**Kick-off: letter B for the robot alphabet**

Our toy customers want a set of block letters that children can turn into robots. This project is the letter B: a hand-worked toy that unfolds from a solid-looking letter into a small robot with a head, two arms with hands, and dummy tracks to stand on. It is for children over three who play with it alone or join the letters into one large robot. Light and sound sit in another letter, so this one has no power.

Targets:

- Volume: 100,000 toys a year.
- Letter: at most 95 mm high, 75 mm wide and 32 mm thick, with everything that sticks out. It reads as a B from the front, the back shows the same outline and counters, and no joint stands proud of either face.
- Robot: at least 80 mm tall. It stands unaided, also with an accessory in each hand.
- Mass: at most 60 g.
- Arms: each holds a 5 g accessory straight out without sagging.
- Conversion: no tools, nothing to take off and lose, and no push above 10 N. It still holds its poses after 1,000 conversions.
- Abuse: a part that is forced may come off but must not break, and it goes back by hand.
- Safety: EN 71-1 for children over three.
- Joining: the set's common tab is 6.7 x 2.5 mm and 3 mm high. Two stand on top of the letter, 20.8 to 27.5 mm from the spine and 4.9 to 7.4 mm either side of the middle plane. Two sockets for the same tab are needed near the foot.

We have our own moulding hall, toolroom, printing and assembly lines. Outside firms supply fasteners, springs, pressed and cast metal, electronics, textiles and packaging.

## Design

**What has to hide in 32 mm**

The thickness decides most of this toy. Two arms, a head and two tracks have to disappear inside a letter that shows its outline and counters on both faces. I take a block 80 mm high, 65.5 mm wide and 27.5 mm thick. The joining tabs bring the height to 83 mm.

The arms could form the spine of the letter themselves. Each would then be a slab about 23 mm wide and 13 mm thick, with an elbow seam across the face. I hide them instead. The upper spine becomes two doors, one per face, with an arm pegged to the inside of each. An arm is 10.6 mm thick over its elbow disc. Its back lies 10.95 mm from the middle plane, so the discs of the two arms pass with 0.7 mm between them.

The tracks need 12.25 mm above the foot strip. Left showing under the letter, they would make it 95.3 mm high, just past the limit, with a row of cleats under the B. So the foot strip splits into two pods whose tracks point upward into the hollow belly. Each pod rolls half a turn outward and lands on its track. The head folds back 85 degrees into the top of the torso, where the roofs of the shut doors keep it down.

**Half a turn from a hinge that doesn't show**

Doors and pods turn by about 180 degrees until face lies beside face. A single pin can do that only if its axis lies at the face or outside it. A 2.7 mm pin with 1.2 mm of wall round it then stands 2.55 mm proud on each side. That makes 32.6 mm, over the limit, and it shows. I use a short link with a pin at each end, both 2.5 mm below the face. The door's two turns are 115 and 61 degrees, the pod's 75 and 105. The pins are 7.3 mm apart for the door and 5.7 mm for the pod.

The hinges also have to hold. Separate metal springs would add eight small parts to every toy, so the link is its own spring. Each end is a fork that grips a moulded pin with flats. The jaws are 2.15 mm apart and the flats 2.3 mm, so the fork rests nearly slack in the letter and in the robot, and opens further only while it turns. The torso's pins are 2.7 mm and the outer ones 2.55 mm. The torso's side therefore holds harder, and a push folds the door or pod flat on its link before the link swings home. The torso's pins for the doors have a third pair of flats halfway, which limits the fork's opening there to 0.47 mm.

To snap on, a fork opens from its 1.8 mm mouth to 2.3 mm. Forced off halfway through a turn, it opens to a torso pin's full 2.7 mm. Its 1.5 mm plate takes about 0.53 mm of those 0.9 mm over some 5.9 mm: 1.5 x 1.5 x 0.53 / 5.9² = 3.4 % strain. ABS yields near 2 %, so the four links are acetal. All other mouldings are ABS.

The torso's door pins set the width of the mouth. They are the weakest, as three pairs of flats cut into them. A 1.5 mm mouth would take an estimated 35 to 55 N to press on one pin: 55 N at 1 mm over a section modulus of 1.3 mm³ gives 42 MPa, about where ABS yields. The barbs have sloping backs, so that a forced hinge slides off. At 50 degrees, pulling off would take over twice the push, and even 2 x 35 N puts 54 MPa on a torso door pin, past its yield. With the 1.8 mm mouth the fork opens 0.5 mm instead of 0.8, and the lead-in slopes at 18 degrees instead of 27. At a friction of 0.2 that lowers the wedge's factor from 0.78 to 0.57, and the push to 55 x 0.5 / 0.8 x 0.57 / 0.78 = 25 N at most and 16 N at least. The barbs' backs stand at 30 degrees, a factor of 0.88, so pulling off takes 0.88 / 0.57 = 1.54 times the push, or 25 to 39 N. At 39 N a torso door pin bears 30 MPa. That holds in a click, and without the notch at the pin's foot, which still needs a round. Between two clicks the pin is 2.15 + 0.47 = 2.62 mm across, so the fork opens 0.82 mm and pulling off takes 0.82 / 0.5 = 1.64 times as much, about 41 to 64 N. That is 32 to 49 MPa, at worst past the pin's yield, so the forks need thinner leaves before release.

**Arms, head and stance**

An accessory in the claw sits 31.9 mm from the shoulder: 0.049 N x 31.9 mm = 1.6 N mm, and the arm itself adds about 0.6. The shoulder is a split peg on the door whose prongs press outward in the arm's bore, for an estimated 4 N mm. The elbow needs about 1.2 N mm. There a 1.1 mm leaf in the upper arm presses on the forearm's hub. Its washer-head screw seats on the post, so the screw's torque doesn't set the friction.

The right hand carries a swivelling plate. Turned along the arm, it closes a notch in the spine of the right door. The head turns on a stub at the left and a long axle at the right, which a pad in the head bends to give friction.

The robot stands 91.8 mm tall. Its tracks touch the ground over 39.8 mm lengthwise and 48 mm across. I estimate the centre of mass at 39 mm from the spine, with the front cleats ending at 52.2 mm. Half the weight, 0.25 N, acts 11.5 mm outside the torso's pod pin, which makes 2.9 N mm against an estimated 41.

**Nineteen moulds and ten screws**

At 100,000 a year all the plastic pieces are injection moulded, coloured in the melt. Walls are mostly 1.2 to 1.4 mm, with 0.6 degrees of draft. Torso and pods split parallel to the letter's face, so outline, counters and wheels come straight out of the mould. The wheels are fixed relief. The links need slides for their forks, and small windows let the mould reach the door's pins and barbs.

Seven bought 2 x 6 mm screws close the torso and the pods. Three washer-head screws, 2 x 5 mm, hold the elbows and the hand plate. The rear boss of each pod is also the pivot of a fold-out connector with the joining socket. There are no cables.

Assembly starts with the right torso half. The head goes in, and the left half traps it. On each side the pod link snaps on first, then the pod, already closed round its connector, then the door link, the door and the finished arm. One full fold checks the clicks. For repair, hinges and arms pull off, and screws open the rest.

**Check against the brief**

- 100,000 a year: to be tested on the line. Every plastic piece is injection moulded, and every screw is bought.
- Letter size: met. It measures 83 x 66.8 x 27.5 mm, against 95 x 75 x 32. The width includes the hand plate, which stands 0.95 mm proud of the spine.
- Reads as a B from the front, same outline and counters at the back, no joint proud: met but for the hand plate. The links lie 0.5 mm below the raised band. The plate's edge is only 0.05 mm below the face, and a degree off line lifts its corner 9.4 x sin 1° = 0.16 mm, so it must be cut back. The back shows the B mirrored, with three screw holes.
- Robot height: met, 91.8 mm against at least 80.
- Stands unaided, also with accessories: to be tested. With both arms straight out and loaded, I estimate the centre of mass at 46 mm, still behind the 52.2 mm edge.
- Mass: to be tested. I estimate 51 g.
- 5 g held straight out: to be tested. The elbow's friction may scatter from 3 to 20 N mm over the moulding tolerances. The shoulder has an estimated 4 N mm for 1.6 + 0.6 = 2.2; what remains as its prongs relax must be worked out.
- No tools, nothing to take off: met. Every step turns a joint.
- Push below 10 N: to be tested. I expect 3 to 6 N to shut the second pod, which is stiffer than the doors. If a link is pressed home before its door or pod has folded flat, the two sides can meet, and one has to be lifted again.
- 1,000 conversions: to be tested. The head's axle, the shoulders' prongs and the elbows' leaves stay bent, so their grip will relax somewhat.
- Comes off unbroken and goes back by hand: to be tested. I estimate 16 to 25 N to press a pin back on, for which a small child may still need an adult's thumb; I have to ask the buyer if that will do. Pulling off in a click takes 25 to 39 N and loads the torso's door pins to 30 MPa before the notch, against a yield of about 42. Between two clicks it takes about 41 to 64 N and up to 49 MPa, so a door forced off there may bend its pins until the forks are softened; the test must include that. Still to be worked out are the pods' pins, whose forks open up to 0.9 mm, the arms' ABS prongs, which each close 0.43 mm to let go, and the head and elbows, which can't. The wide mouth and flat barbs also let doors and pods pull off more easily, so their hold has to be tested as well as the refitting.
- EN 71-1: to be tested. Small parts can come off, so the pack needs the warning for children under three.
- Joining: tabs met as given. The socket is 7.1 mm long and narrows from 4.2 to 3 mm, so the tab enters only with the connector turned about 5 degrees to it, and with some 0.1 mm of play; that fit is to be tested. The connector holds by friction alone, an estimated 10 N mm. At the tab, some 11 mm from the pivot, about 0.9 N sideways turns it, so the large robot must load it along its length. The buyer has yet to say whether it does; if not, the connector needs a click.

design.py (build123d, millimetres) builds the pieces and their assembly, and ends with product, the parts list, where each made piece names the folder of its shop programs. Its other words: bodies: what moves as one, the first standing still; joins: how the copies of a body hold; joints: a tree, each at 0 in the pose drawn; after: joints that move first; holds_by: the pair that keeps a setting, or hand, or load; order: each copy with the way it comes from, and how far; show: about six seconds of the product at work; yearly: how many are made in a year; spec: the ratings, loads, sizes and flows of such a product; drives: what moves each axis. Part 1 of 2:

FILE: design.py
"""Folding toy: a block letter B that unfolds by hand into a robot on two tracks.

Pieces of the letter are drawn as they lie in the closed letter, right-hand side: X runs from the
spine to the bowls, Y up from the letter's foot, Z from the middle plane out to the face.
Arms are drawn hanging: X forward, Y up, Z outward. Left-hand pieces are mirrored.
"""
import math
from functools import cache

from build123d import *


LEFT, RIGHT = 1, -1

# Moulding
DRAFT = 0.6
WALL, RIB = 1.4, 1.2
RELIEF = 0.3
LEAD = 0.3  # lead-in of bores and pins
PLAY = 0.2  # end play of a pivot
CLOSE_GAP = 0.05  # between faces that all but touch
RUNNING = 0.2  # on the diameter of a journal
GRIP = 0.25  # a split peg, collet or tongue is drawn this far into what it presses on
BLEND = 0.5  # radius at the root of a spring or post
LAND = 0.8  # length of a bore's tight part
SEAM = 0.5
BEYOND = 90  # outside every piece

# Letter
HEIGHT = 80
HALF = 13.75
CHEST, BELLY = 61, 65.5
OUTLINE = [(0, 0), (54.5, 0), (BELLY, 9.5), (BELLY, 35), (53.8, 45), (CHEST, 51.5), (CHEST, 73.5), (54.5, HEIGHT), (0, HEIGHT)]
WAIST = OUTLINE[4]
CORNER, WAIST_CORNER = 2, 0.6
EDGE = 1.3
BAND, BAND_RISE = 3.1, 0.5
FIELD = HALF - BAND_RISE
CEILING = FIELD - WALL
POD_SEAM, DECK_SEAM, DOOR_SEAM = 16, 35, 23.5
SOLE, DECK, BACK = POD_SEAM + SEAM / 2, DECK_SEAM - SEAM / 2, DOOR_SEAM + SEAM / 2
COUNTER_RIM, COUNTER_DEPTH = 2.7, 4.5
UPPER_COUNTER = (BACK, 39.5, 50.2, 64.2, 4.2)  # rear, front, bottom, top, corner
LOWER_COUNTER = (22.8, 41.8, 21.9, DECK, 3.6)
PATCH = [(22.5, 0), (22.7, 10.8), (35.6, 10.8), (38.2, 8.8), (39.4, 6.4), (41.4, 6.4), (41.6, 0)]  # belly plate: height, half width

# Double hinges: a link's turn on the torso and the door's or pod's turn on the link add up to about half a turn
HINGE_DEPTH = 2.5
HINGE_Z = HALF - HINGE_DEPTH
POD_PITCH, DOOR_PITCH = 5.7, 7.3  # between the pins of a link
LINK_FACE = FIELD - HINGE_Z
# Each pin has a pair of flats for the letter and one for the robot: there its fork clicks home and is nearly slack.
# The torso's pins are the thicker, so a link waits in its click until the door or pod has folded flat on it.
TORSO_PIN_D, OUTER_PIN_D = 2.7, 2.55
PIN_FLATS, PIN_LENGTH = 2.3, 1.8
FORK_LENGTH, FORK_GAP, FORK_GRIP = 6.85, 1, 0.15  # each end of a link is a fork that is drawn into the flats
FORK_MOUTH, FORK_BARB_LAND, MOUTH_RAMP = 1.8, 0.1, 0.9  # between the fork's two barbs; their tips; their lead-in
FORK_BARB_BACK = 30  # so steep that play doesn't pull a pin out, and so flat that force does before it breaks
LEAF, LEAF_TIP, LEAF_SWEEP = 1.7, 1.8, 2.35  # the fork's hidden prong
LINK_PARTING = FORK_GAP / 2
STOP_Z = HINGE_Z - LINK_PARTING - LEAF - CLOSE_GAP  # ledges behind the links stop every hinge flush
SEAM_BEVEL = 0.9  # lets the corners roll past each other
LIP_GAP, LIP_LAND = 0.2, 0.6
DOOR_LIPS = (3.2, 2.9)  # how far the link reaches past its pins: in the torso, in the door
POD_LIPS = (2.1, 6.05)
NICHE_Y = (DECK, UPPER_COUNTER[2])
DOOR_NOTCH_Y = (40, 56.7)
POD_NOTCH_X = (25, 41.5)
PIN_RIB_Z = 9.3
TORSO_DOOR_PIN, DOOR_PIN = DOOR_SEAM + DOOR_PITCH / 2, DOOR_SEAM - DOOR_PITCH / 2
TORSO_POD_PIN = LOWER_COUNTER[2] - LIP_GAP - POD_LIPS[0]  # so high that a track swings within its own half of the letter
POD_PIN = TORSO_POD_PIN - POD_PITCH
TORSO_STOP_Y, TORSO_STOP_DEPTH, POD_STOP_Y = (16.6, 17.8), 2, (15.3, 16.4)  # ledges behind the pod link
DOOR_REST = (15, 48, 1)  # shelf on the back that carries the shut doors: rear end, height, ramp

# Screws for plastics, 2 mm, and dowels
SCREW_D, SCREW_LENGTH, SCREW_HEAD = 2, 6, (3.8, 1.66)
ELBOW_SCREW_LENGTH, ELBOW_SCREW_HEAD, ELBOW_SCREW_FLANGE = 5, (3.4, 1.5), (5, 0.5)
COUNTERBORE = 4.2
PILOT, CLEARANCE, BOSS = 1.6, 2.2, 4.2
SCREW_FLOOR = 1.3
TORSO_SCREWS = [((57.3, 71.7), 0), ((61.7, 28.6), 0), ((4.6, 30.2), 180)]  # place, way to the wall
TORSO_DOWELS = [(15, 32), (48, 45)]
DOWEL_D, DOWEL_LENGTH, DOWEL_PLAY = 2, 2.5, 0.25

# Head
NECK = (47.5, 77.3)
NECK_R = 2.8
AXLE_D, AXLE_TAPER, AXLE_LENGTH = 3, 3, {LEFT: 3, RIGHT: 8.5}
AXLE_PAD = (0.85, 2.1, 4.6)  # from the axis; half widths of its flat and of its ramps
HEAD_LUG = (11.5, 14.5, 11.3)  # front, rear, half width
HEAD_HALF, CROWN_HALF, CROWN = 9.8, 8.3, 18.5
FACE_LEAN = 5
NAPE = [(16.4, -5), (15.1, 8.5), (12, CROWN)]
HEAD_EDGE, HEAD_CORNER = 1.2, 2
HEAD_GROOVE = (1.9, 0.5)
VISOR = [(2.3, 7.6), (3.2, 6.3), (6.8, 6.3), (6.3, 17)]  # half width, height
VISOR_DEPTH = 0.4
HEAD_REST = (29.5, 66.2)  # front edge and top of the two ledges under the stowed head
FINGER_NOTCH = (56, 6, 4)  # in the back, to lift the stowed head by: bottom, half width, corner
EAR, EAR_D, EAR_STEM = (6.7, 11.2), (5.4, 3.4), (2.6, 5.3)
HATCH_HALF, HATCH_SILL = HEAD_HALF + PLAY, 78

# Door
DOOR_FRONT, DOOR_FOOT = DOOR_SEAM - SEAM / 2, DECK_SEAM + SEAM / 2
DOOR_INSIDE, DOOR_RIM, DOOR_PARTING = 12, 11.1, 4.9
PIN_WINDOW = 3
PLATE_NOTCH = [(-1, 58), (3.5, 55.6)]
HOUSING = DOOR_PIN - DOOR_LIPS[1] - LIP_GAP
PARTITION, PARTITION_FOOT, PARTITION_CORNER = HOUSING - RIB, 58.5, 2.5  # wall between the stowed arm and head
HOUSING_CORNER = 1
ROOF_FRONT, ROOF_Z, ROOF_ROOT, ROOF_CORNER = 28.3, (0.2, 7.4), 2.4, 3
FOOT_PIP = (7.4, 1.8, 0.4)  # place, diameter, height
TAB_X, TAB_HEIGHT = (20.8, 27.5), 3
LOUVRE_X, LOUVRE_Y, LOUVRE_PITCH, LOUVRES = (8.8, 15), 38.5, 1.5, 14
SHOULDER = (7.4, 72.3)
PEG_D, PEG_TIP_D, PEG_SLOT, PEG_NOSE, PEG_TAPER = 5, 4.8, 1.8, 1.6, 10
PEG_BARB, BARB_WIDTH, BARB_PLAY = 0.3, 2.2, 0.2
BARB_SLOPE = 20  # of the barbs' backs: a forced arm pulls off before a prong yields, and presses on again
BARB_WINDOW = (3, 4.2)  # width; reach from the peg's axis

# Arm
ARM_Z = DOOR_RIM - 0.15
ARM_THICK, ARM_EDGE, ARM_CORNER = 9.3, 0.8, 1
SHOULDER_R, SHOULDER_BORE, SHOULDER_SEAT = 7.4, 6.2, 5.6
ARM_FRONT = [(6.8, 3), (6.8, -2.2), (5.7, -3.6), (5.7, -10.6)]
ARM_REAR = [(-5.5, -12), (-7.3, -1.2)]
ELBOW = 11.5
DISC_D, DISC_RING, DISC_RISE = 7.4, 5.4, 1.3
GROOVE = 0.5
ELBOW_POST, ELBOW_SEAT, HUB_RIM, HUB_TAPER = 4, 3.9, 1.2, 7
BRAKE_WIDTH, BRAKE_THICK = 7, 1.1  # leaf that is drawn into the forearm's hub
BRAKE_GRIP = 0.3  # the leaf cocks the hub within its end play, and still presses
ELBOW_RANGE = (-35, 55)
NECK_HALF, NECK_Z = 4, (2.4, ARM_THICK - WALL - PLAY / 2)
CUFF_HALF, CUFF_Y, CUFF_TOP = 5, (-13.2, -4.6), 8.9
CUFF_SLOTS, CUFF_SLOT_Y = 3, -8.4
HAND_HALF, HAND_Z = 4.3, (0.9, 8.3)
WRIST, WRIST_D = -14.5, 7
CLAW, CLAW_R, CLAW_BORE, CLAW_GAP, CLAW_TIP = -20.4, 4.8, 5.2, 3.6, -24.3

# Hand plate
SWIVEL = (-14.8, 4.7)  # on the forearm: Y, Z
SWIVEL_D, SWIVEL_END, SWIVEL_RIBS = 4, -2.6, (6.8, 1)  # post, and the X of the forearm that its screw bears on
TONGUE_WIDTH, TONGUE_THICK, TONGUE_SLIT, TONGUE_RAMP = 2, (0.9, 1.3), 1, 2  # spring in the forearm that brakes the post
PLATE_X, PLATE_Y, PLATE_THICK, PLATE_GAP = (-5.5, 7.5), (-10.6, 9), 3.3, 0.05
PLATE_RIM, PLATE_DISH, PLATE_HOLLOW = 2, 0.6, 1.5
PLATE_ISLAND, PLATE_EYE = (2.6, -0.7), (-1.2, 4)

# Pod
POD_TOP = POD_SEAM - SEAM / 2
POD_SPLIT, POD_FACE, SHELL_PARTING = 8.45, 0.1, 6.6
NOSE_SCREW, TAIL_SCREW = (60.7, 12.3), (5.8, 5.9)
NOSE_SEAT, TAIL_SEAT, SPIGOT = 5, 3.3, 0.4  # depths of the screw bosses
POD_SEATS = [(NOSE_SCREW, NOSE_SEAT), (TAIL_SCREW, TAIL_SEAT)]
POD_DOWEL = (47, 5)
BERTH = [(-1, -1), (21.7, -1), (21.7, 7.3), (7.4, 11.7), (-1, 11.7)]
CHEEK_R = 5.5
BAY = [(6.2, POD_SEAM), (6.2, 14.3), (16.8, 12), (55.4, 12), (58.6, POD_SEAM)]
WHEEL_X, WHEEL_Y, WHEEL_PITCH, WHEELS = 13.7, 18.6, 12.4, 4
WHEEL_D, WHEEL_EDGE, TYRE_GROOVE, HUB_D, HUB_CORE = 9.6, 0.4, 7.6, 4.8, 4
WHEEL_FACE, TRACK_FACE, WEB = 2.3, 2.7, 3.7
CLEAT_BEVEL = 1.3  # keeps the cleats clear of the other track as they swing
TRACK_R, CLEAT_HEIGHT, CLEAT_WIDTH, CLEATS, END_CLEATS = 8.4, 1, 2.6, 6, (52, 96)
TREAD_PANEL = [(27.2, 2), (49.6, 2), (49.6, 8), (40.5, 8), (38.5, 10.5), (27.2, 10.5)]
TREAD_PITCH, TREAD_STUD = 2, 0.9
TOOLBOX = (40.4, 50, 8.9, 11.2)
POD_GROOVES = (50.9, 52.3)
CHEEK_VENTS, CHEEK_VENT = (10.2, 11.8), (4.6, 0.8)
TAIL_LIP, BERTH_NICK = (0.6, 2.6), 1.2
POD_KEY, POD_KEY_LENGTH, POD_KEY_TIP = (3, 2), 1, 0.5
POD_KEYS = [((55, 6.6), (55, 9.4)), ((24.6, 6.9), (24.6, 4))]  # socket, peg on the left pod; the right has them reversed
SCREEN_ALONG, SCREEN_Z = (1.5, 7.5), (2, 11.4)
ROOF_STEP = (27, 45, 2.3)

# Connector for the combined robot
CONNECTOR_R, CONNECTOR_TIP, CONNECTOR_FACE = 5.6, 21.3, 1
CONNECTOR_TOP = 0.15
COLLET_SLOTS = 3
CONNECTOR_POCKETS = [[(12.6, 1.3), (20.1, 1.3), (20.1, 2.4), (12.6, 3.3)], [(13, 4.4), (20.1, 3.5), (20.1, 6.5), (13, 8.6)]]

HEAD_POSE = 90 - FACE_LEAN
POD_LINK_POSE, POD_POSE = 75, 105
FLOOR = TORSO_POD_PIN - POD_PITCH * math.cos(math.radians(POD_LINK_POSE)) + POD_PIN - WHEEL_Y - TRACK_R - CLEAT_HEIGHT
DOOR_LINK_POSE, DOOR_POSE = 115, 61
SHOULDER_POSE = {LEFT: 32, RIGHT: 30}
ELBOW_POSE = {LEFT: 0, RIGHT: -7}
PLATE_POSE = -83


def polygon(points, corner=0):
    with BuildSketch() as sketch:
        Polygon(*points, align=None)
        if corner:
            fillet(sketch.vertices(), corner)
    return sketch.sketch


def rect(x0, x1, y0, y1, corner=0):
    return polygon([(x0, y0), (x1, y0), (x1, y1), (x0, y1)], corner)


def disc(at, d, bore=0):
    with BuildSketch() as sketch:
        with Locations(at):
            Circle(d / 2)
            if bore:
                Circle(bore / 2, mode=Mode.SUBTRACT)
    return sketch.sketch


def slot(at, length, width, angle=0):
    with BuildSketch() as sketch:
        with Locations(at):
            SlotOverall(length, width, rotation=angle)
    return sketch.sketch


def inset(shape, amount):
    with BuildSketch() as sketch:
        add(shape)
        offset(amount=-amount, kind=Kind.INTERSECTION)
    return sketch.sketch


def tied_boss(at, d, way, reach):
    """A boss joined over its whole width to the wall that lies reach away."""
    return disc(at, d) + Pos(*at) * Rot(0, 0, way) * rect(0, reach, -d / 2, d / 2)


def pad(sketch, z0, z1, mode=Mode.ADD, draft=DRAFT, true_at=None):
    """Extrudes a sketch from z0 to z1. It narrows that way by the draft, and has its drawn size at z0 or at true_at."""
    way = (0, 0, math.copysign(1, z1 - z0))
    solids = extrude(Pos(0, 0, z0) * sketch, abs(z1 - z0), dir=way, mode=Mode.PRIVATE).solids()
    if draft:
        neutral = Plane((0, 0, z0 if true_at is None else true_at), z_dir=way)
        solids = [s.draft([f for f in s.faces() if abs(f.normal_at().Z) < 0.5], neutral, draft) for s in solids]
    add(list(solids), mode=mode)


def pocket(sketch, z0, z1, draft=DRAFT, true_at=None):
    pad(sketch, z0, z1, Mode.SUBTRACT, draft, true_at)


def along_y(profile, y0, y1, mode=Mode.ADD):
    """Extrudes a profile drawn in X and Z."""
    extrude(Plane.XZ.offset(-y0) * profile, y1 - y0, dir=(0, 1, 0), mode=mode)


def along_x(profile, x0, x1, mode=Mode.ADD):
    """Extrudes a profile drawn in Y and Z."""
    extrude(Plane.YZ.offset(x0) * profile, x1 - x0, dir=(1, 0, 0), mode=mode)


def turned(points, at, way, mode=Mode.ADD):
    """Revolves (radius, length) points about the line from at along way."""
    place = Plane(at, z_dir=way)
    revolve(place.location * (Plane.XZ * polygon(points)), Axis(at, way), mode=mode)


def pin(at, way, d, length, root=0.4):
    turned([(0, -root), (d / 2, -root), (d / 2, length - LEAD), (d / 2 - LEAD, length), (0, length)], at, way)


def pin_flats(d, clicks):
    """A pair of flats lies along the link where it is flush, and another at each angle at which it clicks."""
    flats = slab = rect(-d, d, -PIN_FLATS / 2, PIN_FLATS / 2)
    for angle in clicks:
        flats = flats & Rot(0, 0, angle) * slab
    return flats


def hinge_pins(along, at, ends, d, clicks):
    """Two pins that face each other across a notch, along X or Y."""
    with BuildPart(mode=Mode.PRIVATE) as pins:
        for way, end in zip((1, -1), ends):
            place, axis = ((end, at, HINGE_Z), (way, 0, 0)) if along is along_x else ((at, end, HINGE_Z), (0, way, 0))
            pin(place, axis, d, PIN_LENGTH)
        along(Pos(at, HINGE_Z) * pin_flats(d, clicks), -BEYOND, BEYOND, Mode.INTERSECT)
    add(pins.part)


def root_blend(at, way, d):
    """The round at the foot of a post that stands along way."""
    r = d / 2 - CLOSE_GAP
    profile = rect(0, r + BLEND, -LEAD, BLEND) - disc((r + BLEND, BLEND), 2 * BLEND)
    revolve(Plane(at, z_dir=way).location * (Plane.XZ * profile), Axis(at, way))


def rounding(at, ways, r):
    """Profile that rounds off the corner at a point; the piece lies toward ways."""
    (x, y), (u, v) = at, ways
    return rect(x - u, x + u * r, y - v, y + v * r) - disc((x + u * r, y + v * r), 2 * r)


def bore(at, way, d, depth, draft=0):
    """A cored hole with a lead-in at its mouth."""
    r = d / 2
    slope = math.tan(math.radians(draft))
    turned([(0, 0), (r + LEAD, 0), (r - LEAD * slope, LEAD), (r - depth * slope, depth), (0, depth)], at, way, Mode.SUBTRACT)


def funnel(at, way, mouth, throat, depth):
    """A tapered bore: a journal at its mouth, and a tight land at its throat."""
    turned([(0, 0), (mouth / 2 + LEAD, 0), (mouth / 2, LEAD), (throat / 2, depth - LAND), (throat / 2, depth), (0, depth)], at, way, Mode.SUBTRACT)


def drafted(d, length):
    """Diameter of a post so far from its root."""
    return d - 2 * length * math.tan(math.radians(DRAFT))


def mirrored(part, about=Plane.XY):
    with BuildPart() as other:
        mirror(part, about)
    return other.part


UP, DOWN = (0, 0, 1), (0, 0, -1)
# The door link turns so far that it has a click halfway too, which spares its fork
TORSO_DOOR_PINS = (along_y, TORSO_DOOR_PIN, NICHE_Y, TORSO_PIN_D, (-DOOR_LINK_POSE / 2, -DOOR_LINK_POSE))
TORSO_POD_PINS = (along_x, TORSO_POD_PIN, POD_NOTCH_X, TORSO_PIN_D, (-POD_LINK_POSE,))
DOOR_PINS = (along_y, DOOR_PIN, DOOR_NOTCH_Y, OUTER_PIN_D, (DOOR_POSE,))
POD_PINS = (along_x, POD_PIN, POD_NOTCH_X, OUTER_PIN_D, (POD_POSE,))


# The closed letter, from which torso, doors and pod covers are cut


@cache
def letter_outline():
    with BuildSketch() as sketch:
        Polygon(*OUTLINE, align=None)
        corners = sketch.vertices().sort_by_distance(WAIST)
        fillet(corners[1:], CORNER)
        fillet(sketch.vertices().sort_by_distance(WAIST)[0], WAIST_CORNER)
    return sketch.sketch


def counter(rear, front, bottom, top, corner):
    return polygon([(rear, bottom), (front - corner, bottom), (front, bottom + corner), (front, top - corner), (front - corner, top), (rear, top)])


@cache
def letter_half():
    """Half of the block, with its chamfer and the raised band round the sunk field."""
    with BuildPart() as half:
        pad(letter_outline(), 0, HALF)
        chamfer(half.faces().sort_by(Axis.Z)[-1].edges(), EDGE)
        pocket(inset(polygon(OUTLINE), EDGE + BAND), HALF, FIELD, draft=0)
    return half.part


def seam_bevel(at, way):
    """Profile that breaks the edge between the face and a seam; the piece lies toward way."""
    return polygon([(at - way, HALF - SEAM_BEVEL - 1), (at + way * (SEAM_BEVEL + 1), HALF + 1), (at - way, HALF + 1)])


# Torso


def torso_zone(back=BACK, deck=DECK, sole=SOLE):
    return polygon([(-1, sole), (BEYOND, sole), (BEYOND, BEYOND), (back, BEYOND), (back, deck), (-1, deck)])


def torso_room():
    """Open below, where the tracks stow."""
    return inset(letter_outline(), WALL) & torso_zone(BACK + RIB, DECK - RIB, POD_SEAM - 2)


def head_hatch():
    return rect(BACK - 2, NECK[0] + NECK_R + PLAY, HATCH_SILL, BEYOND)


def door_niche():
    return rect(BACK - 2, TORSO_DOOR_PIN + DOOR_LIPS[0] + LIP_GAP, *NICHE_Y)


def torso_pod_notch():
    return rect(*POD_NOTCH_X, POD_SEAM - 2, TORSO_POD_PIN + POD_LIPS[0] + LIP_GAP)


def dowel_post(at, d):
    """The one under the deck is joined to it."""
    return tied_boss(at, d, 90, DECK - RIB / 4 - at[1]) if at[1] < DECK else disc(at, d)


def torso_bosses(d):
    """Each boss runs to the middle of the wall beside it; the wide one at the spine fills the deck's corner."""
    core = inset(letter_outline(), WALL / 2) & torso_zone(BACK + RIB / 2, DECK - RIB / 2)
    for at, way in TORSO_SCREWS:
        boss = tied_boss(at, d, way, BOSS)
        if way == 180 and d > BOSS:
            boss += rect(0, at[0] + d / 2, at[1], DECK)
        pad(boss & core, CEILING, 0)


def head_axle(side):
    """The left one is a stub. The right one is a spring: a pad in the head bends its tip, which gives the friction."""
    pad(disc(NECK, AXLE_D), HATCH_HALF, HATCH_HALF - AXLE_LENGTH[side], draft=AXLE_TAPER)


@cache
def torso_half():
    with BuildPart() as half:
        add(letter_half())
        for sizes in (UPPER_COUNTER, LOWER_COUNTER):
            pad(counter(*sizes), FIELD, HALF, draft=0)
        pad(torso_zone(), 0, HALF, Mode.INTERSECT, true_at=HALF)
        with BuildPart():  # raised plate on the belly
            pad(inset(letter_outline(), -RELIEF), 0, CEILING)
            along_x(polygon(PATCH), WAIST[0], BEYOND, Mode.INTERSECT)
        pocket(torso_room(), 0, CEILING)
        # ribs that carry the hinge pins
        niche_front = TORSO_DOOR_PIN + DOOR_LIPS[0]
        for y0, y1 in ((NICHE_Y[0] - 2 * RIB, NICHE_Y[0] + 1), (NICHE_Y[1] - 1, NICHE_Y[1] + 2 * RIB)):
            pad(rect(BACK + RIB / 2, niche_front, y0, y1), CEILING, PIN_RIB_Z, draft=0)
        for x in (POD_NOTCH_X[0] - RIB, POD_NOTCH_X[1]):
            pad(rect(x, x + RIB, TORSO_STOP_Y[0], LOWER_COUNTER[2] + COUNTER_RIM), CEILING, PIN_RIB_Z, draft=0)
            pad(rect(x, x + RIB, TORSO_STOP_Y[0], TORSO_POD_PIN), PIN_RIB_Z, STOP_Z - TORSO_STOP_DEPTH, draft=0)
        # bar that stops the pod link, and shelf that carries the shut door
        pad(rect(*POD_NOTCH_X, *TORSO_STOP_Y), STOP_Z, STOP_Z - TORSO_STOP_DEPTH, draft=0)
        end, height, ramp = DOOR_REST
        top = DOOR_PARTING - 2 * CLOSE_GAP
        pad(rect(end, BACK + RIB / 2, height, height + RIB), 0, top)
        along_y(polygon([(end - ramp, top - ramp), (end + 3 * ramp, top + ramp), (end - ramp, top + ramp)]), height - 1, height + RIB + 1, Mode.SUBTRACT)
        # the two sunk counters of the B
        for sizes in (UPPER_COUNTER, LOWER_COUNTER):
            hollow = inset(counter(*sizes), COUNTER_RIM)
            pad(inset(hollow, -WALL), CEILING, HALF - COUNTER_DEPTH - RIB, true_at=HALF - COUNTER_DEPTH)
            pocket(hollow, HALF, HALF - COUNTER_DEPTH)
        # opening for the head, the ledges that it lies on, and the notch through which a finger lifts it
        pad(tied_boss(NECK, AXLE_D + PLAY, 90, HEIGHT - WALL / 2 - NECK[1]), CEILING, HATCH_HALF, draft=0)
        pocket(head_hatch(), 0, HATCH_HALF)
        pad(rect(BACK + RIB / 2, HEAD_REST[0], HEAD_REST[1] - RIB, HEAD_REST[1]), CEILING, 0, true_at=CROWN_HALF)
        bottom, half_width, corner = FINGER_NOTCH
        along_x(rect(bottom, BEYOND, -half_width, half_width, corner), BACK - 1, HEAD_REST[0] + 1, Mode.SUBTRACT)
        # hinges of door and pod
        pocket(door_niche(), HALF, STOP_Z)
        pocket(torso_pod_notch(), HALF, CEILING, draft=0)
        along_y(seam_bevel(BACK, 1), NICHE_Y[1] - 1, BEYOND, Mode.SUBTRACT)
        along_x(seam_bevel(SOLE, 1), -1, BEYOND, Mode.SUBTRACT)
        hinge_pins(*TORSO_DOOR_PINS)
        hinge_pins(*TORSO_POD_PINS)
    return half.part


def make_torso_right():
    with BuildPart() as torso:
        add(torso_half())
        torso_bosses(BOSS)
        head_axle(RIGHT)
        for at, _ in TORSO_SCREWS:
            bore((*at, 0), UP, PILOT, CEILING - LEAD, DRAFT)
        for at in TORSO_DOWELS:
            pad(dowel_post(at, DOWEL_D + 2 * LEAD), CEILING, 0)
            pin((*at, 0), DOWN, DOWEL_D - DOWEL_PLAY, DOWEL_LENGTH)
    return torso.part


def make_torso_left():
    with BuildPart() as torso:
        add(torso_half())
        torso_bosses(COUNTERBORE + 2 * RIB)
        head_axle(LEFT)
        for at, _ in TORSO_SCREWS:
            pocket(disc(at, COUNTERBORE), HALF, SCREW_FLOOR, true_at=HALF / 2)
            pocket(disc(at, CLEARANCE), SCREW_FLOOR, 0, draft=0)
        for at in TORSO_DOWELS:
            pad(dowel_post(at, BOSS), CEILING, 0)
            bore((*at, 0), UP, DOWEL_D, CEILING - LEAD, DRAFT)
    return mirrored(torso.part)


# Head: about its axles, X across, Y to the rear, Z up


def head_front(z):
    return -NECK_R + z * math.tan(math.radians(FACE_LEAN))


def head_taper(under):
    half = [(HEAD_HALF - under + (CROWN_HALF - HEAD_HALF) * z / CROWN, z) for z in (-CROWN, 2 * CROWN)]
    return polygon(half + [(-x, z) for x, z in reversed(half)])


def head_block(under=0.0):
    """The head's outside, or the body that lies so far under it."""
    with BuildSketch() as side:
        with BuildLine():
            Polyline(NAPE[0], (head_front(NAPE[0][1]), NAPE[0][1]), (head_front(CROWN), CROWN), NAPE[-1])
            ThreePointArc(*NAPE)
        make_face()
        if under:
            offset(amount=-under, kind=Kind.INTERSECTION)
        fillet(side.vertices().sort_by(Axis.Y)[-2:], HEAD_CORNER - under)
    with BuildPart() as block:
        along_x(side.sketch, -BEYOND, BEYOND)
        along_y(head_taper(under), -BEYOND, BEYOND, Mode.INTERSECT)
        cheeks = [f for f in block.faces() if abs(f.normal_at().X) > 0.9]
        fillet([e for f in cheeks for e in f.edges() if e.bounding_box().max.Z > 0], max(HEAD_EDGE - under, GROOVE))
    return block.part


def make_head():
    with BuildPart() as head:
        add(head_block())
        split(bisect_by=Plane.XY)
        extrude(head.faces().sort_by(Axis.Z)[0], NECK_R)
        with BuildPart(mode=Mode.SUBTRACT):  # groove behind the face
            along_x(rect(HEAD_GROOVE[0], sum(HEAD_GROOVE), HEIGHT - NECK[1], BEYOND), -BEYOND, BEYOND)
            add(head_block(RELIEF), mode=Mode.SUBTRACT)
        with BuildPart(mode=Mode.SUBTRACT):  # sunk visor
            along_y(polygon(VISOR + [(-x, z) for x, z in reversed(VISOR)], 0.6), -BEYOND, 0)
            along_x(polygon([(head_front(0) + VISOR_DEPTH, 0), (BEYOND, 0), (head_front(CROWN) + VISOR_DEPTH, CROWN)]), -BEYOND, BEYOND, Mode.SUBTRACT)
        with BuildPart():  # ears
            stem = rect(EAR[0] - EAR_STEM[0] / 2, EAR[0] + EAR_STEM[0] / 2, EAR[1], EAR[1] + EAR_STEM[1])
            along_x(disc(EAR, EAR_D[0]) + stem - disc(EAR, EAR_D[1]), -BEYOND, BEYOND)
            along_y(head_taper(-RELIEF), -BEYOND, BEYOND, Mode.INTERSECT)
        add(head_block(WALL), mode=Mode.SUBTRACT)
        # the chin is round about the axles, so that it keeps the hatch closed
        along_x(rect(-BEYOND, 0, -BEYOND, 0) - disc((0, 0), 2 * NECK_R), -BEYOND, BEYOND, Mode.SUBTRACT)
        # pad for the long axle's tip; bores; lugs that stop under the torso's top
        face, flat, ramp = AXLE_PAD
        wall = WALL - NECK_R
        with BuildPart():
            pad(polygon([(-ramp, wall), (-flat, -face), (flat, -face), (ramp, wall), (ramp, -NECK_R), (-ramp, -NECK_R)]), -WALL, CROWN, draft=-DRAFT, true_at=0)
            add(head_block(WALL / 2), mode=Mode.INTERSECT)
        for side in (LEFT, RIGHT):
            bore((side * HEAD_HALF, -RUNNING / 2, 0), (-side, 0, 0), AXLE_D + RUNNING, HEAD_HALF / 2, AXLE_TAPER)
            pad(rect(side * (HEAD_HALF - WALL / 2), side * HEAD_LUG[2], *HEAD_LUG[:2]), 0, -NECK_R, draft=0)
    return head.part


# Door


def door_zone(side):
    """Only the right door is cut back at the spine: the hand plate completes the letter there."""
    spine = [*PLATE_NOTCH, (PLATE_NOTCH[1][0], DOOR_FOOT)] if side == RIGHT else [(-1, DOOR_FOOT)]
    return polygon([*spine, (DOOR_FRONT, DOOR_FOOT), (DOOR_FRONT, BEYOND), (-1, BEYOND)])


def door_notch():
    return rect(HOUSING, DOOR_SEAM + 1, *DOOR_NOTCH_Y)


def pin_windows():
    """In the back of the hinge's housing; the core reaches the pins through them."""
    return [rect(DOOR_PIN - PIN_WINDOW / 2, DOOR_PIN + PIN_WINDOW / 2, y, y + way * PIN_WINDOW) for way, y in zip((1, -1), DOOR_NOTCH_Y)]


def barb_windows():
    """They follow the round of the peg, and leave its prongs their whole thickness."""
    width, reach = BARB_WINDOW
    return Pos(*SHOULDER) * (rect(-width / 2, width / 2, -reach, reach) - disc((0, 0), PEG_TIP_D))


BARB_Z = ARM_Z - SHOULDER_SEAT - BARB_PLAY


def door_panel(side):
    top = HEIGHT - DOOR_PARTING * math.tan(math.radians(DRAFT))
    roof = polygon([(HOUSING, HEIGHT - ROOF_ROOT), (ROOF_FRONT, HEIGHT - WALL), (ROOF_FRONT, top), (HOUSING, top)])
    with BuildPart() as door:
        add(letter_half())
        pad(door_zone(side), DOOR_PARTING, HALF, Mode.INTERSECT, true_at=HALF)
        # low tray for the arm; the hinge's housing stands beside it
        inside = inset(door_zone(side) & letter_outline(), RIB)
        pocket(rect(-2, PARTITION, 0, BEYOND), DOOR_PARTING, DOOR_RIM)
        pocket(inside & rect(0, PARTITION, 0, BEYOND), DOOR_RIM, DOOR_INSIDE, true_at=DOOR_PARTING)
        pocket(rect(HOUSING, DOOR_FRONT - RIB, DOOR_NOTCH_Y[1] + RIB, HEIGHT - RIB) - roof, DOOR_PARTING, DOOR_INSIDE)
        pocket(rect(HOUSING, DOOR_FRONT - RIB, DOOR_FOOT + RIB, DOOR_NOTCH_Y[0] - RIB), DOOR_PARTING, DOOR_INSIDE)
        pocket(door_notch(), HALF, DOOR_PARTING + RIB, true_at=HINGE_Z)
        for window in pin_windows():
            pocket(window, DOOR_PARTING, HINGE_Z, true_at=HINGE_Z)
        along_y(rounding((PARTITION, DOOR_PARTING), (1, 1), HOUSING_CORNER), 0, PARTITION_FOOT, Mode.SUBTRACT)
        # ledge that stops the door flush on its link
        ledge = (DOOR_NOTCH_Y[0] + PIN_WINDOW + SEAM, DOOR_NOTCH_Y[1] - PIN_WINDOW - SEAM)
        pad(rect(DOOR_FRONT - RIB, DOOR_FRONT, *ledge), DOOR_PARTING + RIB / 2, STOP_Z, draft=0)
        # roof and partition reach to the middle of the letter; the roof locks the stowed head and carries the combining tab
        pad(roof + rect(PARTITION, HOUSING, PARTITION_FOOT, top), DOOR_PARTING, ROOF_Z[0])
        pad(roof, DOOR_PARTING, ROOF_Z[1])
        along_x(polygon([(PARTITION_FOOT - 1, -1), (PARTITION_FOOT + PARTITION_CORNER + 1, -1), (PARTITION_FOOT - 1, PARTITION_CORNER + 1)]), 0, BEYOND, Mode.SUBTRACT)
        # the roof's corner is round, so that it slides on the other door and doesn't hook it
        along_y(rounding((ROOF_FRONT, ROOF_Z[0]), (-1, 1), ROOF_CORNER), 0, BEYOND, Mode.SUBTRACT)
        pad(rect(*TAB_X, HEIGHT - RIB, HEIGHT + TAB_HEIGHT, 0.7), DOOR_PARTING, ROOF_Z[1], draft=0)
        along_y(seam_bevel(DOOR_FRONT, -1), 0, BEYOND, Mode.SUBTRACT)
        hinge_pins(*DOOR_PINS)
        # pip under the foot, on which the door glides over the deck
        x, d, height = FOOT_PIP
        pad(disc((x, DOOR_FOOT + d / 2 - height), d) & rect(0, BEYOND, 0, DOOR_FOOT + SEAM), DOOR_RIM, FIELD - SEAM, draft=0)
        # louvres
        louvres = [rect(*LOUVRE_X, y, y + LOUVRE_PITCH / 2) for y in (LOUVRE_Y + k * LOUVRE_PITCH for k in range(LOUVRES))]
        post = rect(LOUVRE_X[0] - LOUVRE_PITCH, LOUVRE_X[0] - LOUVRE_PITCH / 2, LOUVRE_Y - 1, LOUVRE_Y + LOUVRES * LOUVRE_PITCH)
        pad(post + louvres, DOOR_INSIDE, DOOR_INSIDE - BAND_RISE, draft=0)
        # split shoulder peg, flatted so that its prongs can close; its barbs are moulded through the two windows
        nose, r, tip = BARB_Z - PEG_NOSE, PEG_D / 2, PEG_TIP_D / 2
        with BuildPart():
            pad(disc(SHOULDER, PEG_D), DOOR_INSIDE, BARB_Z, true_at=ARM_Z)
            pad(Pos(*SHOULDER) * rect(-r, r, -PEG_D, PEG_D), DOOR_INSIDE, BARB_Z, Mode.INTERSECT, PEG_TAPER)
        with BuildPart():
            root_blend((*SHOULDER, DOOR_INSIDE), DOWN, PEG_D)
        pocket(barb_windows(), HALF, BARB_Z, true_at=BARB_Z)
        with BuildPart():
            back = -(tip + PEG_BARB) * math.tan(math.radians(BARB_SLOPE))
            turned([(0, back), (tip + PEG_BARB, 0), (tip + PEG_BARB, LEAD), (tip - 2 * PEG_BARB, PEG_NOSE), (0, PEG_NOSE)], (*SHOULDER, BARB_Z), DOWN)
            pad(Pos(*SHOULDER) * rect(-BARB_WIDTH / 2, BARB_WIDTH / 2, -PEG_D, PEG_D), ARM_Z, nose, Mode.INTERSECT, draft=0)
        root = drafted(PEG_SLOT, DOOR_INSIDE - nose)
        low = DOOR_INSIDE - root / 2
        slit = polygon([(-PEG_SLOT / 2, nose), (PEG_SLOT / 2, nose), (root / 2, low), (-root / 2, low)]) + disc((0, low), root)
        along_x(Pos(SHOULDER[1], 0) * slit, SHOULDER[0] - PEG_D, SHOULDER[0] + PEG_D, Mode.SUBTRACT)
    return door.part


def make_door_right():
    return door_panel(RIGHT)


def make_door_left():
    return mirrored(door_panel(LEFT))


# Hinge links: X from the torso's pin to the other, Y along the pins, Z out of the letter's face


def link_plate(pitch, lips):
    """Profile of the plate that lies flush in the letter; its ends are round about the pins."""
    reach = disc((0, 0), 2 * lips[0]) + disc((pitch, 0), 2 * lips[1]) + rect(0, pitch, 0, LINK_FACE)
    near, far = (math.sqrt(lip ** 2 - (LINK_PARTING + LIP_LAND) ** 2) for lip in lips)
    return rect(-near, pitch + far, LINK_PARTING, LINK_FACE) & reach


def link_leaf(x, way, reach):
    """Profile of the leaf behind the pin at x, round toward its tip; the link's middle lies toward way."""
    back = -LINK_PARTING - LEAF
    return rect(x - way * LEAF_TIP, x + way * reach, back, LINK_PARTING) & (disc((x, 0), 2 * LEAF_SWEEP) + rect(x, x + way * reach, back, LINK_PARTING))


def link_seat(x, way, d):
    """Profile of the pin's seat: two flat jaws, each with a barb, and the mouth through which the pin snaps in."""
    jaw, tip, entry = (PIN_FLATS - FORK_GRIP) / 2, FORK_MOUTH / 2, PIN_FLATS / 2 + CLOSE_GAP
    slope = math.radians(FORK_BARB_BACK)
    foot, barb = ((d / 2 - z * math.cos(slope)) / math.sin(slope) for z in (jaw, tip))
    land = barb + FORK_BARB_LAND
    half = [(0, jaw), (foot, jaw), (barb, tip), (land, tip), (land + MOUTH_RAMP, entry), (BEYOND, entry)]
    mouth = polygon([(x - way * u, z) for u, z in half] + [(x - way * u, -z) for u, z in reversed(half)])
    return (disc((x, 0), d) & rect(x, x + way * d, -jaw, jaw)) + mouth


def fork_gap(end, inward):
    """Profile of the gap between plate and leaf, round at its root."""
    root = drafted(FORK_GAP, FORK_LENGTH)
    y = end + inward * (FORK_LENGTH - root / 2)
    return polygon([(end, -LINK_PARTING), (y, -root / 2), (y, root / 2), (end, LINK_PARTING)]) + disc((y, 0), root)


def fork(x, way, y0, y1, d, reach):
    """Leaf and plate join in the middle and grip a pin at each end. Forced, they let go before the pin breaks."""
    with BuildPart(mode=Mode.PRIVATE) as leaf:
        along_y(link_leaf(x, way, reach), y0, y1)
        for end, inward in ((y0, 1), (y1, -1)):
            along_x(fork_gap(end, inward), -BEYOND, BEYOND, Mode.SUBTRACT)
    add(leaf.part)
    for y in (y0, y1 - PIN_LENGTH):
        along_y(link_seat(x, way, d), y, y + PIN_LENGTH, Mode.SUBTRACT)


POD_LINK_HALF = (POD_NOTCH_X[1] - POD_NOTCH_X[0]) / 2 - PLAY
POD_LINK_FORKS = [(x, way, -POD_LINK_HALF, POD_LINK_HALF, d) for x, way, d in ((0, 1, TORSO_PIN_D), (POD_PITCH, -1, OUTER_PIN_D))]
DOOR_LINK_FORKS = [(x, way, y0 + PLAY, y1 - PLAY, d) for x, way, (y0, y1), d in ((0, 1, NICHE_Y, TORSO_PIN_D), (DOOR_PITCH, -1, DOOR_NOTCH_Y, OUTER_PIN_D))]


def make_pod_link():
    """It carries the torso, so one wide leaf serves both hinges."""
    with BuildPart() as link:
        along_y(link_plate(POD_PITCH, POD_LIPS), -POD_LINK_HALF, POD_LINK_HALF)
        for sizes in POD_LINK_FORKS:
            fork(*sizes, POD_PITCH / 2)
    return link.part


@cache
def make_door_link_left():
    """Stepped: the torso holds its lower knuckle, the door its upper one."""
    (_, _, low, torso_top, _), (_, _, door_foot, top, _) = DOOR_LINK_FORKS
    near, far = (DOOR_PITCH - SEAM) / 2, (DOOR_PITCH + SEAM) / 2
    plate = link_plate(DOOR_PITCH, DOOR_LIPS)
    with BuildPart() as link:
        along_y(plate, door_foot, torso_top)
        along_y(plate & rect(-BEYOND, near, -BEYOND, BEYOND), low, door_foot)
        along_y(plate & rect(far, BEYOND, -BEYOND, BEYOND), torso_top, top)
        for sizes in DOOR_LINK_FORKS:
            fork(*sizes, (DOOR_PITCH - FORK_GAP) / 2)
    return link.part


def make_door_link_right():
    return mirrored(make_door_link_left(), Plane.XZ)


# Arm

ELBOW_AT = (0, -ELBOW)
ELBOW_POST_AT = (0, RUNNING / 2 - ELBOW)  # the leaf holds the hub against this side of the post
ARM_CEILING, FOREARM_CEILING = ARM_THICK - WALL, CUFF_TOP - WALL - PLAY


def upper_arm_outline():
    with BuildSketch() as sketch:
        with BuildLine():
            Polyline(*ARM_FRONT, *ARM_REAR)
            ThreePointArc(ARM_REAR[-1], (0, SHOULDER_R), ARM_FRONT[0])
        make_face()
        fillet(sketch.vertices(), ARM_CORNER)
    return sketch.sketch


def upper_arm_room():
    """The hollow, and the gap in which the forearm swings until it meets the walls."""
    neck = rect(-NECK_HALF - 0.1, NECK_HALF + 0.1, -2 * ELBOW, 0)
    swing = disc(ELBOW_AT, 2 * NECK_HALF + 2 * PLAY) + [Pos(*ELBOW_AT) * Rot(0, 0, angle) * neck for angle in (ELBOW_RANGE[0], 0, ELBOW_RANGE[1])]
    return inset(upper_arm_outline(), RIB), swing


@cache
def make_upper_arm_right():
    top = ARM_THICK + DISC_RISE
    with BuildPart() as arm:
        pad(upper_arm_outline(), 0, ARM_THICK)
        fillet(arm.faces().sort_by(Axis.Z)[-1].edges(), ARM_EDGE)
        for room in upper_arm_room():
            pocket(room, 0, ARM_CEILING, true_at=ARM_CEILING / 2)
        # stepped bore for the shoulder peg
        pad(disc((0, 0), SHOULDER_BORE + 2 * RIB), ARM_CEILING, SHOULDER_SEAT - RIB)
        pad(disc((0, 0), PEG_D + 2 * RIB), SHOULDER_SEAT, 0)
        bore((0, 0, ARM_THICK), DOWN, SHOULDER_BORE, ARM_THICK - SHOULDER_SEAT, DRAFT)
        funnel((0, 0, 0), UP, PEG_D + RUNNING, PEG_TIP_D - GRIP, SHOULDER_SEAT)
        ring = SHOULDER_BORE + 3 * GROOVE
        pocket(disc((0, 0), ring + 2 * GROOVE, ring) + rect(-GROOVE / 2, GROOVE / 2, -ELBOW + DISC_D / 2, -ring / 2 - GROOVE / 2), ARM_THICK, ARM_THICK - RELIEF, draft=0)
        # elbow disc
        pad(disc(ELBOW_AT, DISC_D), ARM_CEILING, top, draft=0)
        fillet(arm.faces().sort_by(Axis.Z)[-1].edges(), GROOVE)
        pocket(disc(ELBOW_AT, DISC_RING, DISC_RING - 2 * GROOVE), top, top - RELIEF, draft=0)
        # the washer-head screw seats on the post and leaves the forearm free; the leaf brakes its hub
        pad(disc(ELBOW_POST_AT, ELBOW_POST), ARM_CEILING, ELBOW_SEAT)
        bore((*ELBOW_POST_AT, ELBOW_SEAT), UP, PILOT, ELBOW_SCREW_LENGTH + 0.6)
        leaf, tip = NECK_HALF - BRAKE_GRIP - ELBOW, HUB_RIM - LEAD
        pad(rect(-BRAKE_WIDTH / 2, BRAKE_WIDTH / 2, leaf, leaf + BRAKE_THICK), ARM_CEILING, tip, true_at=tip)
        roots = arm.edges(Select.LAST).filter_by(Axis.X).filter_by(lambda e: abs(e.center().Z - ARM_CEILING) < 0.01 and abs(e.center().Y - leaf) < 2 * BRAKE_THICK)
        fillet(roots, LEAD)
    return arm.part


def make_upper_arm_left():
    return mirrored(make_upper_arm_right())


def forearm_room(side):
    """The right wrist is solid round the hand plate's post."""
    foot = CUFF_Y[0] + WALL + LEAD if side == LEFT else SWIVEL[0] + SWIVEL_D / 2 + WALL
    cuff = rect(-CUFF_HALF + WALL, CUFF_HALF - WALL, foot, CUFF_Y[1] - WALL)
    if side == RIGHT:
        return cuff
    return cuff + rect(-HAND_HALF + WALL, HAND_HALF - WALL, CLAW, CUFF_Y[1] - WALL) - disc((0, CLAW), CLAW_BORE + 2 * RIB)


def forearm_neck():
    return rect(-NECK_HALF, NECK_HALF, CUFF_Y[1] - 1, 0)


def neck_room():
    return rect(-NECK_HALF + WALL, NECK_HALF - WALL, CUFF_Y[1] - 2 * WALL, 0) - disc((0, 0), ELBOW_SCREW_FLANGE[0] + 2 * RIB)


def forearm(side):
    """About the elbow."""
    parting = HUB_RIM
    cuff = rect(-CUFF_HALF, CUFF_HALF, *CUFF_Y, ARM_CORNER)
    with BuildSketch(mode=Mode.PRIVATE) as palm:
        add(disc((0, CLAW), 2 * CLAW_R) & rect(-BEYOND, BEYOND, CLAW_TIP, 0))
        add(rect(-HAND_HALF, HAND_HALF, CLAW, CUFF_Y[0] + 2))
        fillet(palm.vertices().filter_by(lambda v: abs(v.X) < HAND_HALF + 0.1), ARM_CORNER)
    hand = palm.sketch
    grip = disc((0, CLAW), CLAW_BORE) + rect(-CLAW_GAP / 2, CLAW_GAP / 2, CLAW_TIP - 1, CLAW)
    with BuildPart() as arm:
        for outline, bottom, top in ((hand, *HAND_Z), (cuff, 0, CUFF_TOP)):
            with BuildPart() as limb:
                pad(outline, parting, top)
                fillet(limb.faces().sort_by(Axis.Z)[-1].edges(), ARM_EDGE)
                pad(outline, parting, bottom, draft=0)
        with BuildPart() as neck:
            pad(forearm_neck(), *NECK_Z)
            fillet(neck.faces().sort_by(Axis.Z)[-1].edges().filter_by(Axis.Y), ARM_EDGE)
        pad(disc((0, 0), 2 * NECK_HALF), HUB_RIM, NECK_Z[1], draft=HUB_TAPER)  # the cone leads the brake's leaf onto its rim
        top = CUFF_TOP + ARM_EDGE
        with BuildPart() as wrist:
            pad(disc((0, WRIST), WRIST_D), HAND_Z[1] - 1, top, draft=0)
            fillet(wrist.faces().sort_by(Axis.Z)[-1].edges(), GROOVE)
        pocket(disc((0, WRIST), DISC_RING, DISC_RING - 2 * GROOVE), top, top - RELIEF, draft=0)
        pocket(grip, HAND_Z[1], parting, true_at=parting)
        pocket(grip, parting, 0, draft=0)
        for x in (-CUFF_SLOTS, 0, CUFF_SLOTS):
            pocket(slot((x, CUFF_SLOT_Y), 4, 1, 90), CUFF_TOP, CUFF_TOP - BAND_RISE, draft=0)
        pocket(forearm_room(side), 0, FOREARM_CEILING)
        pocket(neck_room(), 0, NECK_Z[1] - WALL)
        bore((0, 0, NECK_Z[1]), DOWN, ELBOW_POST + RUNNING, NECK_Z[1] - parting, DRAFT)
        pocket(disc((0, 0), ELBOW_SCREW_FLANGE[0] + 2 * PLAY), parting, ELBOW_SEAT + PLAY / 2, draft=0)
    return arm.part


def make_forearm_left():
    return mirrored(forearm(LEFT))


PLATE_POST_AT = (SWIVEL[0], SWIVEL[1] + RUNNING / 4)  # the tongue holds the post toward this side of its bore
POST_LENGTH = PLATE_GAP + CUFF_HALF - SWIVEL_END + PLAY / 2
TONGUE_X = (SWIVEL_END + 2 * PLAY, CUFF_HALF - WALL)
TONGUE_Z = [SWIVEL[1] - (SWIVEL_D + RUNNING) / 2 - thick for thick in TONGUE_THICK]  # underside at tip and root


def tongue(margin=0.0):
    half = TONGUE_WIDTH / 2 + margin
    return rect(TONGUE_X[0] - margin, TONGUE_X[1], SWIVEL[0] - half, SWIVEL[0] + half)


def make_forearm_right():
    with BuildPart() as arm:
        add(forearm(RIGHT))
        # seat and bore for the hand plate's post, and counterbore for its screw
        seat = rect(HAND_HALF - 1, CUFF_HALF, SWIVEL[0] - SWIVEL_RIBS[0] / 2, CUFF_Y[0] + 1.5)
        pad(seat, HUB_RIM, HAND_Z[1] - ARM_EDGE)
        bore((CUFF_HALF, *SWIVEL), (-1, 0, 0), SWIVEL_D + RUNNING, CUFF_HALF - SWIVEL_END, DRAFT)
        along_x(disc(SWIVEL, ELBOW_SCREW_FLANGE[0] + LEAD), -BEYOND, SWIVEL_END, Mode.SUBTRACT)
        # tapered tongue under the bore; the pad at its tip is drawn into the post
        top = SWIVEL[1] - drafted(SWIVEL_D, POST_LENGTH) / 2 + GRIP
        end, root = TONGUE_X
        low, sides = top - 2 * GRIP - LEAD, (SWIVEL[0] - TONGUE_WIDTH / 2, SWIVEL[0] + TONGUE_WIDTH / 2)
        along_y(polygon([(end, low), (end + LAND + TONGUE_RAMP, low), (end + LAND, top), (end, top)]), *sides)
        along_y(polygon([(end, 0), (root, 0), (root, TONGUE_Z[1]), (end, TONGUE_Z[0])]), *sides, Mode.SUBTRACT)
        pocket(tongue(TONGUE_SLIT) - tongue(), 0, SWIVEL[1], draft=0)
    return arm.part


def plate_room():
    return inset(rect(*PLATE_X, *PLATE_Y), WALL)


def make_hand_plate():
    """About its post: X toward the chest, Y up the arm, Z forward."""
    with BuildPart() as plate:
        pad(rect(*PLATE_X, *PLATE_Y, 1.2), 0, PLATE_THICK)
        chamfer(plate.faces().sort_by(Axis.Z)[-1].edges(), ARM_EDGE)
        island = rect(-BEYOND, PLATE_ISLAND[0], PLATE_ISLAND[1], BEYOND, 4)
        pocket(inset(rect(*PLATE_X, *PLATE_Y), PLATE_RIM) - island, PLATE_THICK, PLATE_THICK - PLATE_DISH, draft=25)
        pocket(slot(PLATE_EYE, 5, 4.2), PLATE_THICK, PLATE_THICK - BAND_RISE, draft=25)
        pocket(plate_room(), 0, PLATE_HOLLOW, draft=0)
        # post with thrust ribs; its screw seats on it and leaves the plate free to turn
        length, thick = SWIVEL_RIBS
        pad(rect(-length / 2, length / 2, -thick / 2, thick / 2) + rect(-thick / 2, thick / 2, -length / 2, length / 2), PLATE_HOLLOW, 0, draft=0)
        r, end = drafted(SWIVEL_D, -PLATE_HOLLOW) / 2, drafted(SWIVEL_D, POST_LENGTH) / 2
        turned([(0, -PLATE_HOLLOW), (r, -PLATE_HOLLOW), (end, POST_LENGTH - PLAY), (end - PLAY, POST_LENGTH), (0, POST_LENGTH)], (0, 0, 0), DOWN)
        bore((0, 0, -POST_LENGTH), UP, PILOT, POST_LENGTH + PLATE_HOLLOW, DRAFT)
    return plate.part


# Pod


def pod_outline():
    return letter_outline() & rect(-1, BEYOND, -1, POD_TOP)


def pod_room():
    return inset(pod_outline(), WALL) - inset(polygon(BERTH), -RIB)


def pod_notch():
    return rect(*POD_NOTCH_X, POD_PIN - POD_LIPS[1] - LIP_GAP, POD_SEAM + 1)


def screen():
    """The sunk windscreen in the sloping nose."""
    (x0, y0), (x1, y1) = OUTLINE[1:3]
    return Pos(x0, y0) * Rot(0, 0, math.degrees(math.atan2(y1 - y0, x1 - x0))) * rect(*SCREEN_ALONG, -1, BAND_RISE)


def nose_boss(d):
    return tied_boss(NOSE_SCREW, d, 90, BOSS) & inset(pod_outline(), WALL / 2)

@cache
def make_pod_cover_right():
    with BuildPart() as cover:
        add(letter_half())
        pad(rect(-1, BEYOND, -1, POD_TOP), POD_SPLIT, HALF, Mode.INTERSECT, true_at=HALF)
        pocket(pod_room(), POD_SPLIT, CEILING)
        pocket(polygon(BERTH), POD_SPLIT, CEILING)
        pocket(screen(), POD_SPLIT, SCREEN_Z[1], draft=0)
        for x in (POD_NOTCH_X[0] - RIB, POD_NOTCH_X[1] - 1):
            pad(rect(x, x + RIB + 1, POD_PIN - HINGE_DEPTH, POD_TOP - WALL / 2), CEILING, PIN_RIB_Z, draft=0)
        pocket(pod_notch(), POD_SPLIT, HALF, draft=0)
        along_x(seam_bevel(POD_TOP, -1), -1, BEYOND, Mode.SUBTRACT)
        hinge_pins(*POD_PINS)
        # screw bosses, which nest in the shell; the connector turns on the rear one
        pad(nose_boss(BOSS), CEILING, POD_SPLIT)
        for at, seat in POD_SEATS:
            tip = seat - SPIGOT
            pad(disc(at, BOSS), CEILING, tip)
            bore((*at, tip), UP, PILOT, SCREW_LENGTH, DRAFT)
        pad(disc(POD_DOWEL, DOWEL_D + RIB), CEILING, POD_SPLIT)
        pin((*POD_DOWEL, POD_SPLIT), DOWN, DOWEL_D - DOWEL_PLAY, DOWEL_LENGTH)
    return cover.part


def make_pod_cover_left():
    return mirrored(make_pod_cover_right())


WHEEL_PLACES = [(WHEEL_X + k * WHEEL_PITCH, WHEEL_Y) for k in range(WHEELS)]
WHEELBASE = (WHEELS - 1) * WHEEL_PITCH


def track_band(r, foot):
    return slot((WHEEL_X + WHEELBASE / 2, WHEEL_Y), WHEELBASE + 2 * r, 2 * r) & rect(0, BEYOND, foot, BEYOND)


def track_outline():
    top = TRACK_R + CLEAT_HEIGHT
    cleat = polygon([(-CLEAT_WIDTH / 2 - LEAD, TRACK_R - 1), (CLEAT_WIDTH / 2 + LEAD, TRACK_R - 1), (CLEAT_WIDTH / 2, top), (-CLEAT_WIDTH / 2, top)])
    cleats = [Pos(WHEEL_X + k * WHEELBASE / (CLEATS - 1), WHEEL_Y) * cleat for k in range(CLEATS)]
    cleats += [Pos(*WHEEL_PLACES[0]) * Rot(0, 0, angle) * cleat for angle in END_CLEATS]
    cleats += [Pos(*WHEEL_PLACES[-1]) * Rot(0, 0, -END_CLEATS[0]) * cleat]
    return track_band(TRACK_R, POD_TOP - WALL / 2) + cleats


def track_hollow():
    return track_band(TRACK_R - RIB, POD_TOP)


def track_rim():
    return track_band(TRACK_R, POD_TOP - WALL / 2) - track_band(TRACK_R - RIB, 0)


def cheek():
    x, y = TAIL_SCREW
    return disc(TAIL_SCREW, 2 * CHEEK_R) + rect(x - CHEEK_R, x + CHEEK_R, y, BAY[2][1] + 1)


def tread_plate():
    """The sunk panel with its diamond studs left standing."""
    panel = polygon(TREAD_PANEL)
    field = inset(panel, TREAD_STUD).face()
    x0, y0 = TREAD_PANEL[0]
    spots = [(x0 + i * TREAD_PITCH / 2, y0 + j * TREAD_PITCH / 2) for i in range(1, 23) for j in range(1, 9) if (i + j) % 2]
    stud = Rot(0, 0, 45) * rect(-TREAD_STUD / 2, TREAD_STUD / 2, -TREAD_STUD / 2, TREAD_STUD / 2)
    return panel - [Pos(*spot) * stud for spot in spots if field.is_inside(spot)]


def pod_stop():
    """Behind the link the shell's wall steps outward."""
    return rect(POD_NOTCH_X[0] - RIB, POD_NOTCH_X[1] + RIB, POD_TOP - WALL / 2, POD_STOP_Y[1])


def tail_lip():
    reach, height = TAIL_LIP
    return polygon([(-reach, POD_TOP), (-reach, POD_TOP - height + reach), (reach, POD_TOP - height - reach), (reach, POD_TOP)])


SHELL_INSIDE = POD_FACE + WALL
